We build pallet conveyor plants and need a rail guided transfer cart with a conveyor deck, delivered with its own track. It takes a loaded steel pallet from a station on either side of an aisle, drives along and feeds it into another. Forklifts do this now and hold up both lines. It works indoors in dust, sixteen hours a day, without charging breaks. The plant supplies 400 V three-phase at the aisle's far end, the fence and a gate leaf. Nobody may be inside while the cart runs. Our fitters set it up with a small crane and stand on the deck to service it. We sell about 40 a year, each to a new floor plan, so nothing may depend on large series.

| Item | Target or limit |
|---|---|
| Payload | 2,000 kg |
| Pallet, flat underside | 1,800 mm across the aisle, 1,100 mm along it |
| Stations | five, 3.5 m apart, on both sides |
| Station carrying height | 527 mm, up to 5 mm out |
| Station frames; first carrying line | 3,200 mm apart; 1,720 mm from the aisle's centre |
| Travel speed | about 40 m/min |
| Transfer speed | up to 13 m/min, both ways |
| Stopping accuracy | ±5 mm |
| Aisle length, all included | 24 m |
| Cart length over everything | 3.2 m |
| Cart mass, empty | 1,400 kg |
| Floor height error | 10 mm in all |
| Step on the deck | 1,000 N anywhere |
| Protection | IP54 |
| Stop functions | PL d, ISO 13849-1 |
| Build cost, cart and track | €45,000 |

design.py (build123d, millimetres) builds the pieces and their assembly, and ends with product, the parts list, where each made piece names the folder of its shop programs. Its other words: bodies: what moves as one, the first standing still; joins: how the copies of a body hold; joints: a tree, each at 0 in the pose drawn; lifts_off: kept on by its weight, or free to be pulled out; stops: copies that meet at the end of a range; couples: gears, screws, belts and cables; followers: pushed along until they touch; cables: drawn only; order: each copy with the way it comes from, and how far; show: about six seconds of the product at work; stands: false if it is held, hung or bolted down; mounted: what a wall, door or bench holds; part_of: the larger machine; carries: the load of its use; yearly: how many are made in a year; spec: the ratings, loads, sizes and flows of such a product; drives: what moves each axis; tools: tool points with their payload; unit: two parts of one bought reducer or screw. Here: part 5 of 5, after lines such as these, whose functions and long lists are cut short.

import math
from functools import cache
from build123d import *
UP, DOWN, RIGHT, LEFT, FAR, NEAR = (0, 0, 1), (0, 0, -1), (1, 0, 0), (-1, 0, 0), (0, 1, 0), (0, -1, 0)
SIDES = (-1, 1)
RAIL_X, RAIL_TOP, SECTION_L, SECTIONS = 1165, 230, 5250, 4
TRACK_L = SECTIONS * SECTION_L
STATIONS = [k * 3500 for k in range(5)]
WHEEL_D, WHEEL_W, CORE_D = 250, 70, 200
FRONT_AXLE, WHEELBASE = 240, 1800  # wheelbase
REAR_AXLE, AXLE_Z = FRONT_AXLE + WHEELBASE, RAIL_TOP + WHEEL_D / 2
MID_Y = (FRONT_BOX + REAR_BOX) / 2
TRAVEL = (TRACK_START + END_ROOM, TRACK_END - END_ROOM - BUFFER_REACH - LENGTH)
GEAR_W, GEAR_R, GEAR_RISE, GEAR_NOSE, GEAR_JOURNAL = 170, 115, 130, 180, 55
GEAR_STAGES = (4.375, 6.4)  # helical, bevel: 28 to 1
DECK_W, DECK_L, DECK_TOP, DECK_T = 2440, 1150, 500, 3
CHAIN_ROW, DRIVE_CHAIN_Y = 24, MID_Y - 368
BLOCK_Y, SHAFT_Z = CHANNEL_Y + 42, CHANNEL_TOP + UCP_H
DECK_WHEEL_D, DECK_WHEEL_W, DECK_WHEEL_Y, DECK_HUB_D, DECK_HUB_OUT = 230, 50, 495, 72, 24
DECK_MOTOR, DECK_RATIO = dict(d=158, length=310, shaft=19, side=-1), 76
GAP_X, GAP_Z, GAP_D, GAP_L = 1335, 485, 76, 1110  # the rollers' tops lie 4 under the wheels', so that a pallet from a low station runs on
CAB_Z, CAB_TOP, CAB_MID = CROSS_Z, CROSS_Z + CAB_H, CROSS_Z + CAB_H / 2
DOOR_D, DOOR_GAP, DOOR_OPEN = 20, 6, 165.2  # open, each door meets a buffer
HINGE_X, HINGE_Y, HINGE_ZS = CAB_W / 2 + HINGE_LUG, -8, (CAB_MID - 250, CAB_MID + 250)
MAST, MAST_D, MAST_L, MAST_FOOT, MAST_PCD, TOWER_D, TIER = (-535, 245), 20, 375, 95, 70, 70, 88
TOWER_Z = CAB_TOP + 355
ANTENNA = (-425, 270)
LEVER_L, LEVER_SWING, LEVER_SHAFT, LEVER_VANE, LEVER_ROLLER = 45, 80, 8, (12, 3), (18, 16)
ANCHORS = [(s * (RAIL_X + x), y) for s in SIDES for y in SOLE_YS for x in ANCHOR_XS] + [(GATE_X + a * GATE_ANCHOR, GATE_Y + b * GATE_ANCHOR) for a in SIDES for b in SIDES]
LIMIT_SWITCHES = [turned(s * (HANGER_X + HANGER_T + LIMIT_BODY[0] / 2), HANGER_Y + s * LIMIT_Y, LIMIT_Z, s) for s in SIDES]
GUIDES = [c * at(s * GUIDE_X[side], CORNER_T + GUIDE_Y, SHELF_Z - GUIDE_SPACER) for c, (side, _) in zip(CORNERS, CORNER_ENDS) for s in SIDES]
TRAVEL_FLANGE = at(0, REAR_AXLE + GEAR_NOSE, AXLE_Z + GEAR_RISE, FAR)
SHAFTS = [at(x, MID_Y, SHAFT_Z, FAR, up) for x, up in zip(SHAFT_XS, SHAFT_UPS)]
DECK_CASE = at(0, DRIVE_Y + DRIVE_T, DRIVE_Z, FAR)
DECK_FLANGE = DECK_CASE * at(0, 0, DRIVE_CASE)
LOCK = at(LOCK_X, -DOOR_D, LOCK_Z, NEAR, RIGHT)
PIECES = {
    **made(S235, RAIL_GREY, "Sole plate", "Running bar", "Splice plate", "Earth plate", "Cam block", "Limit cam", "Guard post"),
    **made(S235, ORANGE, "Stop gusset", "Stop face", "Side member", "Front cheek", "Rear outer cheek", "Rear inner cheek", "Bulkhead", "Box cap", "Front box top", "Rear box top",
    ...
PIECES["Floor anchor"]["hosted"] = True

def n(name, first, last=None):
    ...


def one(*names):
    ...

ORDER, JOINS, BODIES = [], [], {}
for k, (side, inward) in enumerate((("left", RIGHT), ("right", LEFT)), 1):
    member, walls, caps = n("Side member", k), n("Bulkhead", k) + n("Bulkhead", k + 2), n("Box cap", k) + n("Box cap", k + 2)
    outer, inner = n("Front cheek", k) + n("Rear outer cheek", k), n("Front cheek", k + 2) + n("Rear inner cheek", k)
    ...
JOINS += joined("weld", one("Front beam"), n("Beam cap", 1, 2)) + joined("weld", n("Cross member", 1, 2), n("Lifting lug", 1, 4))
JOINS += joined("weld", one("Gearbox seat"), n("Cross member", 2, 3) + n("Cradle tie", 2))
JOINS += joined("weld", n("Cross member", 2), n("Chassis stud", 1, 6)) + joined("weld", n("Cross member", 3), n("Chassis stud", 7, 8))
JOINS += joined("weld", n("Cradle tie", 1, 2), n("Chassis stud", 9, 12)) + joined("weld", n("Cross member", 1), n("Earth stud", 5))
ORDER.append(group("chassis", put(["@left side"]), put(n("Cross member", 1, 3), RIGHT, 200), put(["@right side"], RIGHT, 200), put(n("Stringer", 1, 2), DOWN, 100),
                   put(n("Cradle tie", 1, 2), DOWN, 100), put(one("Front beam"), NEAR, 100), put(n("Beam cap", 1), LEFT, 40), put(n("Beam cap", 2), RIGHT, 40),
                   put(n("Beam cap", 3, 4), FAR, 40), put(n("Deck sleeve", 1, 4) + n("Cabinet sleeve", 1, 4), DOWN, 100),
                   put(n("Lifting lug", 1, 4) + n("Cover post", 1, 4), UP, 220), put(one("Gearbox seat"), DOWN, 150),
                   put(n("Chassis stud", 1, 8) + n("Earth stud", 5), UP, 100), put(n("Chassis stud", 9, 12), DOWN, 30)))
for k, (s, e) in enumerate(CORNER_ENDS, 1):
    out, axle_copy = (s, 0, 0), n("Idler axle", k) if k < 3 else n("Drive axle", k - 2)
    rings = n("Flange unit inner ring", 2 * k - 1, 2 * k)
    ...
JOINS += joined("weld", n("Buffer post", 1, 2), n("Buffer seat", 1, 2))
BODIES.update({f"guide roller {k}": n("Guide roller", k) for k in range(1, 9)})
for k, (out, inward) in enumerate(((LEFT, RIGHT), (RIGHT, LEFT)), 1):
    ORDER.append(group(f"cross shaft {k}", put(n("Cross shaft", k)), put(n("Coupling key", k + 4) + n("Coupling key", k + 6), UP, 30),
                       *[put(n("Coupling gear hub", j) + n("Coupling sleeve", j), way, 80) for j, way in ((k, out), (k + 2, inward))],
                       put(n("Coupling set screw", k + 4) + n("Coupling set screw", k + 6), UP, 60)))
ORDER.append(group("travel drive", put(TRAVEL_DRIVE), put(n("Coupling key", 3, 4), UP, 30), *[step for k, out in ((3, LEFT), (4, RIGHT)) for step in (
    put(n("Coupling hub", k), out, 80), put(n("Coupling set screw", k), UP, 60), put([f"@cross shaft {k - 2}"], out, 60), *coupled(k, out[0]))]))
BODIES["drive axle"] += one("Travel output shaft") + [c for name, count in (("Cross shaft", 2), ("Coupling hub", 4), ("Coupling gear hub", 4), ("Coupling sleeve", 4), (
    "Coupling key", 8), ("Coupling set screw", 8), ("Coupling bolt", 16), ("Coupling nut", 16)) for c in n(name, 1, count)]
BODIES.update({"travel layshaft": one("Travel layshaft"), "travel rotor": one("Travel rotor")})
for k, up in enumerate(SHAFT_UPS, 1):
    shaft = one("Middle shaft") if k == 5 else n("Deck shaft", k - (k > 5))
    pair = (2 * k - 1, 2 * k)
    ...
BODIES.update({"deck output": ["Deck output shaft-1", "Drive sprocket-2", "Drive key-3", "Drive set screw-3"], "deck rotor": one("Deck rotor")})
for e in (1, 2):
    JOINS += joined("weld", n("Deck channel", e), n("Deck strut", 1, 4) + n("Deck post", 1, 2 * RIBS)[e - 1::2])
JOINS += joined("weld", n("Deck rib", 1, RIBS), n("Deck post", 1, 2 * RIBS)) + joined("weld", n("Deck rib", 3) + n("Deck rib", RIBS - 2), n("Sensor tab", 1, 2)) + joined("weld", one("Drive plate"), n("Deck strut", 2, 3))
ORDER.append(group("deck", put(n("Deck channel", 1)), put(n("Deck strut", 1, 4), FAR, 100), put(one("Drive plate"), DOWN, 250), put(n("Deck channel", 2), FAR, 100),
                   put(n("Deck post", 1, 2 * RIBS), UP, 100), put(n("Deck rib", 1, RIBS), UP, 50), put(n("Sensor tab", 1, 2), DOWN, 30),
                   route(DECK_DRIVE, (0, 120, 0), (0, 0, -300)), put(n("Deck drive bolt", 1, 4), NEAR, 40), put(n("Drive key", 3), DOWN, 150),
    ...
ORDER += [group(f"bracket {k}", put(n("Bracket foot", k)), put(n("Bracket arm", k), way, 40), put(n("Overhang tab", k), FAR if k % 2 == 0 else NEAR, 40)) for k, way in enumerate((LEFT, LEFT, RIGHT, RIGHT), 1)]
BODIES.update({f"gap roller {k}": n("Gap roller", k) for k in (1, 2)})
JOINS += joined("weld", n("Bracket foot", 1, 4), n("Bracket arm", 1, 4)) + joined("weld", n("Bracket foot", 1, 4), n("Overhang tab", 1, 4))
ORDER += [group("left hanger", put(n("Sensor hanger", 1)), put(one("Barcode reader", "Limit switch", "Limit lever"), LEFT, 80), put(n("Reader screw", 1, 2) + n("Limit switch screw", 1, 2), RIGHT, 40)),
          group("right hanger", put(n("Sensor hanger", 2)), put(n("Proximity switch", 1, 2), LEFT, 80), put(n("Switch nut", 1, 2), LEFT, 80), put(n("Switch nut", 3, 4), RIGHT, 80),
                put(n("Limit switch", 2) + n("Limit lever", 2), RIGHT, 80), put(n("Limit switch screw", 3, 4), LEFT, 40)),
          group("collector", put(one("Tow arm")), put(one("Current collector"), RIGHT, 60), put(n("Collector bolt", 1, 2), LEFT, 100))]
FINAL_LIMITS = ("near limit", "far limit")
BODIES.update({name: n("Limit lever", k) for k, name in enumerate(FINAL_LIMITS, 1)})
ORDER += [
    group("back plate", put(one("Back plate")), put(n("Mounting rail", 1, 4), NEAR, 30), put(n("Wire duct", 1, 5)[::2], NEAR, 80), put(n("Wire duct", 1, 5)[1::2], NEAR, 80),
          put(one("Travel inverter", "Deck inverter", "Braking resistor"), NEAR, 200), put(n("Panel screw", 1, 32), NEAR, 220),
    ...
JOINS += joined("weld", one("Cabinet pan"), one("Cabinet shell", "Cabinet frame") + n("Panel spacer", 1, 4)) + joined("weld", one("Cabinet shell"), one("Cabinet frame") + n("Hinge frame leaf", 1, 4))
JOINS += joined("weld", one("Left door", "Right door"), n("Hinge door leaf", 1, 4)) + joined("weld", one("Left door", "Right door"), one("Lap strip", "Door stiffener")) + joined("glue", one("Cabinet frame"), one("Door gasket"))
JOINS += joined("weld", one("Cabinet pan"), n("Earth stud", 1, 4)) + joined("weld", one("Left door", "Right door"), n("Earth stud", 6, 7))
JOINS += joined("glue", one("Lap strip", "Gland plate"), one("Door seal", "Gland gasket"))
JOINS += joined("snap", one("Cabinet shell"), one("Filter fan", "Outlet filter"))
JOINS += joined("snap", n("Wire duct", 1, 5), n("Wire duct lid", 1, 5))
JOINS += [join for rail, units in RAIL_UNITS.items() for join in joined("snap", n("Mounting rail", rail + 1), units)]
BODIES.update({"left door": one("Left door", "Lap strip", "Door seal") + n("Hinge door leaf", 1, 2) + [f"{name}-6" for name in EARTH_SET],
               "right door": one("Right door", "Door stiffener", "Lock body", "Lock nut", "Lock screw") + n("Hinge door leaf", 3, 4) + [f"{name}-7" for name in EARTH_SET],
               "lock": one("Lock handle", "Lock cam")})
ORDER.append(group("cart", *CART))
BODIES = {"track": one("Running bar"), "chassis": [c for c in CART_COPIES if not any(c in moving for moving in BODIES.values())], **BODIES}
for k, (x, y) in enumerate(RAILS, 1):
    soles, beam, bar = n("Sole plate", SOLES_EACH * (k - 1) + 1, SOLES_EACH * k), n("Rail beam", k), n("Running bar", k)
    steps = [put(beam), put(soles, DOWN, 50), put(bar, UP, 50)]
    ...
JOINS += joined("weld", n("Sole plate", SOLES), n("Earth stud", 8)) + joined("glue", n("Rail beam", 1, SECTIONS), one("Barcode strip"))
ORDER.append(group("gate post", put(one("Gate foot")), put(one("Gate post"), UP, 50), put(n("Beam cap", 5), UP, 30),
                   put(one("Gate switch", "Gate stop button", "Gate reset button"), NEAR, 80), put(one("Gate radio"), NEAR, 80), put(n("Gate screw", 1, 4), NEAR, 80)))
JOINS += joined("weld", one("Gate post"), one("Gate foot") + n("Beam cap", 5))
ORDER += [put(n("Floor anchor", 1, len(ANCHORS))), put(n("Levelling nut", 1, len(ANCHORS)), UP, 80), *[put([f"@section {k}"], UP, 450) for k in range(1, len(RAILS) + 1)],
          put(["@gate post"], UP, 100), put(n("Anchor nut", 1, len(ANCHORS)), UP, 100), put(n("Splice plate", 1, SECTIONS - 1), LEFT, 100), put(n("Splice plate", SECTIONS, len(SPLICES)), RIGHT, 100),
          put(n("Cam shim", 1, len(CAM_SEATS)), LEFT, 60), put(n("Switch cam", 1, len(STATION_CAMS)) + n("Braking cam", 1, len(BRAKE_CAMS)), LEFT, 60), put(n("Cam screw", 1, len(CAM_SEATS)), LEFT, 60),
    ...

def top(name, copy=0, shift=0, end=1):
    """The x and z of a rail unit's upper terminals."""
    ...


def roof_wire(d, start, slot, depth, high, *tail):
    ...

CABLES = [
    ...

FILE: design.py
    roof_wire(5, top("IO module", 0), -490, 30, CAB_TOP - 32, (*MAST, CAB_TOP - 32), (*MAST, TOWER_Z + 60)),
    roof_wire(3, top("Wireless client"), -430, 20, CAB_TOP - 40, (*ANTENNA, CAB_TOP - 40), (*ANTENNA, CAB_TOP - 12)),
]


# ---------------------------------------------------------------- joints

def hinge(body, point, axis, on="chassis", **more):
    return {"name": body, "type": "hinge", "on": on, "moves": body, "at": list(point), "axis": list(axis), **more}


def chain_couple(follows, drive, follower, driver, chain):
    return {"follows": follows, "drive": drive, "between": [follower, driver], "belt": chain}


def shaft_joint(k):
    return "transfer" if k == 5 else f"deck shaft {k}"


def sprocket_on(k):
    return "Middle sprocket-1" if k == 5 else f"Double sprocket-{k - (k > 5)}"


TRAVEL_TORQUE = 10.1 * GEAR_STAGES[0] * GEAR_STAGES[1] * 0.94  # N m: 1.5 kW at 1420 rpm, through the gearbox
TRAVEL_SPEED = 1420 / 60 / (GEAR_STAGES[0] * GEAR_STAGES[1]) * math.pi * WHEEL_D  # mm/s, 40 m/min
DECK_TORQUE, DECK_SPEED = 3.75 * DECK_RATIO * 0.92, 1400 * 6 / DECK_RATIO  # N m and degrees a second: 0.55 kW at 1400 rpm, up to 13 m/min

PAYLOAD = 2000

product = {
    "name": "Rail guided transfer cart",
    "yearly": 40,
    "pieces": PIECES,
    "bodies": BODIES,
    "joins": JOINS,
    "joints": [
        {"name": "travel", "type": "slide", "on": "track", "moves": "chassis", "at": [0, MID_Y, RAIL_TOP], "axis": list(FAR), "range": list(TRAVEL), "lifts_off": True},
        hinge("left idler", (-RAIL_X, FRONT_AXLE, AXLE_Z), LEFT), hinge("right idler", (RAIL_X, FRONT_AXLE, AXLE_Z), LEFT), hinge("drive axle", (0, REAR_AXLE, AXLE_Z), LEFT),
        hinge("travel layshaft", (0, REAR_AXLE + GEAR_R, AXLE_Z), FAR), hinge("travel rotor", TRAVEL_FLANGE.position, FAR),
        *[hinge(f"guide roller {k}", place.position, UP) for k, place in enumerate(GUIDES, 1)],  # free: they turn only while they touch the bar
        *[hinge(f"deck shaft {k}", place.position, FAR, name=shaft_joint(k)) for k, place in enumerate(SHAFTS, 1)],
        hinge("deck output", DECK_CASE.position, FAR), hinge("deck rotor", DECK_FLANGE.position, FAR),
        *[hinge(f"gap roller {k}", (s * GAP_X, MID_Y, GAP_Z), FAR) for k, s in enumerate(SIDES, 1)],  # free: the passing load turns them
        *[hinge(name, place.position, DOWN, range=[0, LEVER_SWING]) for name, place in zip(FINAL_LIMITS, LIMIT_SWITCHES)],
        hinge("right door", (HINGE_X, HINGE_Y, CAB_MID), UP, range=[0, DOOR_OPEN], after={"lock": 90}, holds_by="hand"),
        hinge("left door", (-HINGE_X, HINGE_Y, CAB_MID), DOWN, range=[0, DOOR_OPEN], after={"lock": 90, "right door": 90}, holds_by="hand"),
        hinge("lock", LOCK.position, NEAR, on="right door", range=[0, 90], holds_by=["Lock handle-1", "Lock body-1"]),
    ],
    "stops": [
        {"joint": "travel", "at": TRAVEL[0], "between": ["Buffer-1", "Stop face-1"]}, {"joint": "travel", "at": TRAVEL[1], "between": ["Buffer-3", "Stop face-2"]},
        *[{"joint": name, "at": end, "between": n("Limit lever", k) + n("Limit switch", k)} for k, name in enumerate(FINAL_LIMITS, 1) for end in (0, LEVER_SWING)],
        *[{"joint": f"{side.lower()} door", "at": angle, "between": [f"{side} door-1", stop]}
          for k, side in enumerate(("Left", "Right"), 1) for angle, stop in ((0, "Door gasket-1"), (DOOR_OPEN, f"Buffer-{k}"))],
    ],
    "followers": [{"joint": name, "between": n("Limit lever", k) + n("Limit cam", k), "toward": -1} for k, name in enumerate(FINAL_LIMITS, 1)],
    "couples": [
        *[{"follows": joint, "drive": "travel", "between": [tyre, bar], "friction": True}
          for joint, tyre, bar in (("left idler", "Tyre-1", "Running bar-1"), ("right idler", "Tyre-2", f"Running bar-{SECTIONS + 1}"), ("drive axle", "Tyre-3", "Running bar-1"))],
        {"follows": "travel layshaft", "drive": "drive axle", "ratio": GEAR_STAGES[1], "between": one("Travel layshaft", "Travel output shaft"), "unit": True},
        {"follows": "travel rotor", "drive": "travel layshaft", "ratio": -GEAR_STAGES[0], "between": one("Travel rotor", "Travel layshaft"), "unit": True},
        chain_couple("deck output", "transfer", "Drive sprocket-2", "Drive sprocket-1", "Drive chain-1"),
        {"follows": "deck rotor", "drive": "deck output", "ratio": DECK_RATIO, "between": one("Deck rotor", "Deck output shaft"), "unit": True},
        *[chain_couple(shaft_joint(k), shaft_joint(j), sprocket_on(k), sprocket_on(j), f"Deck chain-{min(j, k)}")
          for k, j in ((4, 5), (3, 4), (2, 3), (1, 2), (6, 5), (7, 6), (8, 7), (9, 8))],
    ],
    "drives": [
        {"joint": "travel", "by": one("Travel stator", "Travel rotor"), "rated": round(2000 * TRAVEL_TORQUE / WHEEL_D), "peak": round(3000 * TRAVEL_TORQUE / WHEEL_D), "speed": round(TRAVEL_SPEED), "brake": True},
        {"joint": "transfer", "by": one("Deck stator", "Deck rotor"), "rated": round(DECK_TORQUE), "peak": round(1.5 * DECK_TORQUE), "speed": round(DECK_SPEED), "brake": True},
    ],
    "tools": [{"on": "Deck plate-1", "at": [0, MID_Y, SHAFT_Z + DECK_WHEEL_D / 2], "payload_kg": PAYLOAD}],
    # A pallet on the seven middle shafts, and the share of it that an end shaft takes as it crosses to a station 5 lower
    "carries": [{"on": n("Deck wheel", 3, 16), "newtons": 9.81 * PAYLOAD}, {"on": n("Deck wheel", 17, 18), "newtons": 12400}],
    # 400 V 3 phases and earth, 16 A: conductor rail, collector, 4 x 2.5 mm2 cable, isolator, main breaker, two safety contactors in series, one breaker for each inverter.
    # 24 V 10 A: the power supply behind the main breaker, then power terminals and control breaker, which feeds PLC, IO modules, safety relay, safety radio, wireless client and fan. 5 A are used.
    # 24 V 1 A from the plant, by the black lead down the gate post: gate radio and gate switch.
    # Earth, 6 mm2: two shoes, the supply cable, the power terminals, then back plate and cabinet, and from there both doors and the chassis. Motors: their cables.
    # The track is earthed from the end feed and bonded to the building at its earth plate; the guards are earthed by their bolts.
    # Travel motor, 3.7 A and 5.5 A peak: travel inverter with its braking resistor and that one's thermal switch, orange cable of 4 x 1.5 mm2. Its 24 V brake: brake relay 1, a pair in the same cable.
    # Deck motor, 1.6 A and 2.3 A peak: deck inverter, orange cable of 4 x 1 mm2. Its 24 V brake: brake relay 2, a pair in the same cable.
    # Barcode reader, encoder and the four switches: grey leads to the terminal box, then a multicore of screened pairs to the signal terminals. From there the reader goes
    # to the SSI module on the PLC's bus, the encoder to the travel inverter, slow-down and station switch to the IO modules, and both final limits to the safety relay.
    # It frees the travel inverter's safe torque off only while both receivers see light, and keeps testing them by their emitters, as type 4 asks: a pallet, dirt or a dead lamp bars travel.
    # Safety circuit, without the PLC, all in two channels with cross-fault check: the cart's stop button, both final limits, and the safety radio's output. That is closed only while
    # the gate radio reports the gate shut and locked and its stop button out; the plant's other stops loop through the same input, and 100 ms without signal opens it. The safety relay
    # drops both contactors, both inverters' safe torque off and the brake relays' supply, so the spring brakes close, and tells an IO module, so the PLC cancels its move.
    # After a stop, an open gate or a power cut it comes back only by the gate's reset button, outside the fence, through the contactors' mirror contacts.
    # The gate unlocks once the cart reports standstill. The reset button on the roof only clears the PLC's faults.
    # Service: the key switch, held against its spring, bridges the gate and the final limits, never a stop button, and holds the travel inverter to a safely limited 0.1 m/s.
    # The other hand holds a jog button, and a tripped limit allows only the way back. Letting the key go drops the relay.
    # The other buttons, the mode selector, the lamps and the stack light: IO modules.
    "cables": CABLES,
    "order": ORDER,
    "show": [
        {"light": True, "seconds": 0.3},
        {"move": {"transfer": 180}, "seconds": 1.7},
        {"move": {"travel": STATIONS[1]}, "seconds": 5.3},
        {"move": {"transfer": 360}, "seconds": 1.7},
    ],
    "stands": False,
    "mounted": n("Floor anchor", 1, len(ANCHORS)),
    "part_of": "pallet conveyor plant",  # its fences keep people out of the aisle while the cart runs
    "spec": {"grams": 1200000 + 165 * TRACK_L, "volts": 400, "watts": 2300, "ip": 54,
             "loads": [{"on": "Deck plate-1", "newtons": 1000, "way": list(DOWN), "at": [0, DRIVE_CHAIN_Y, DECK_TOP]}]},  # a fitter's step over the drive chain
}
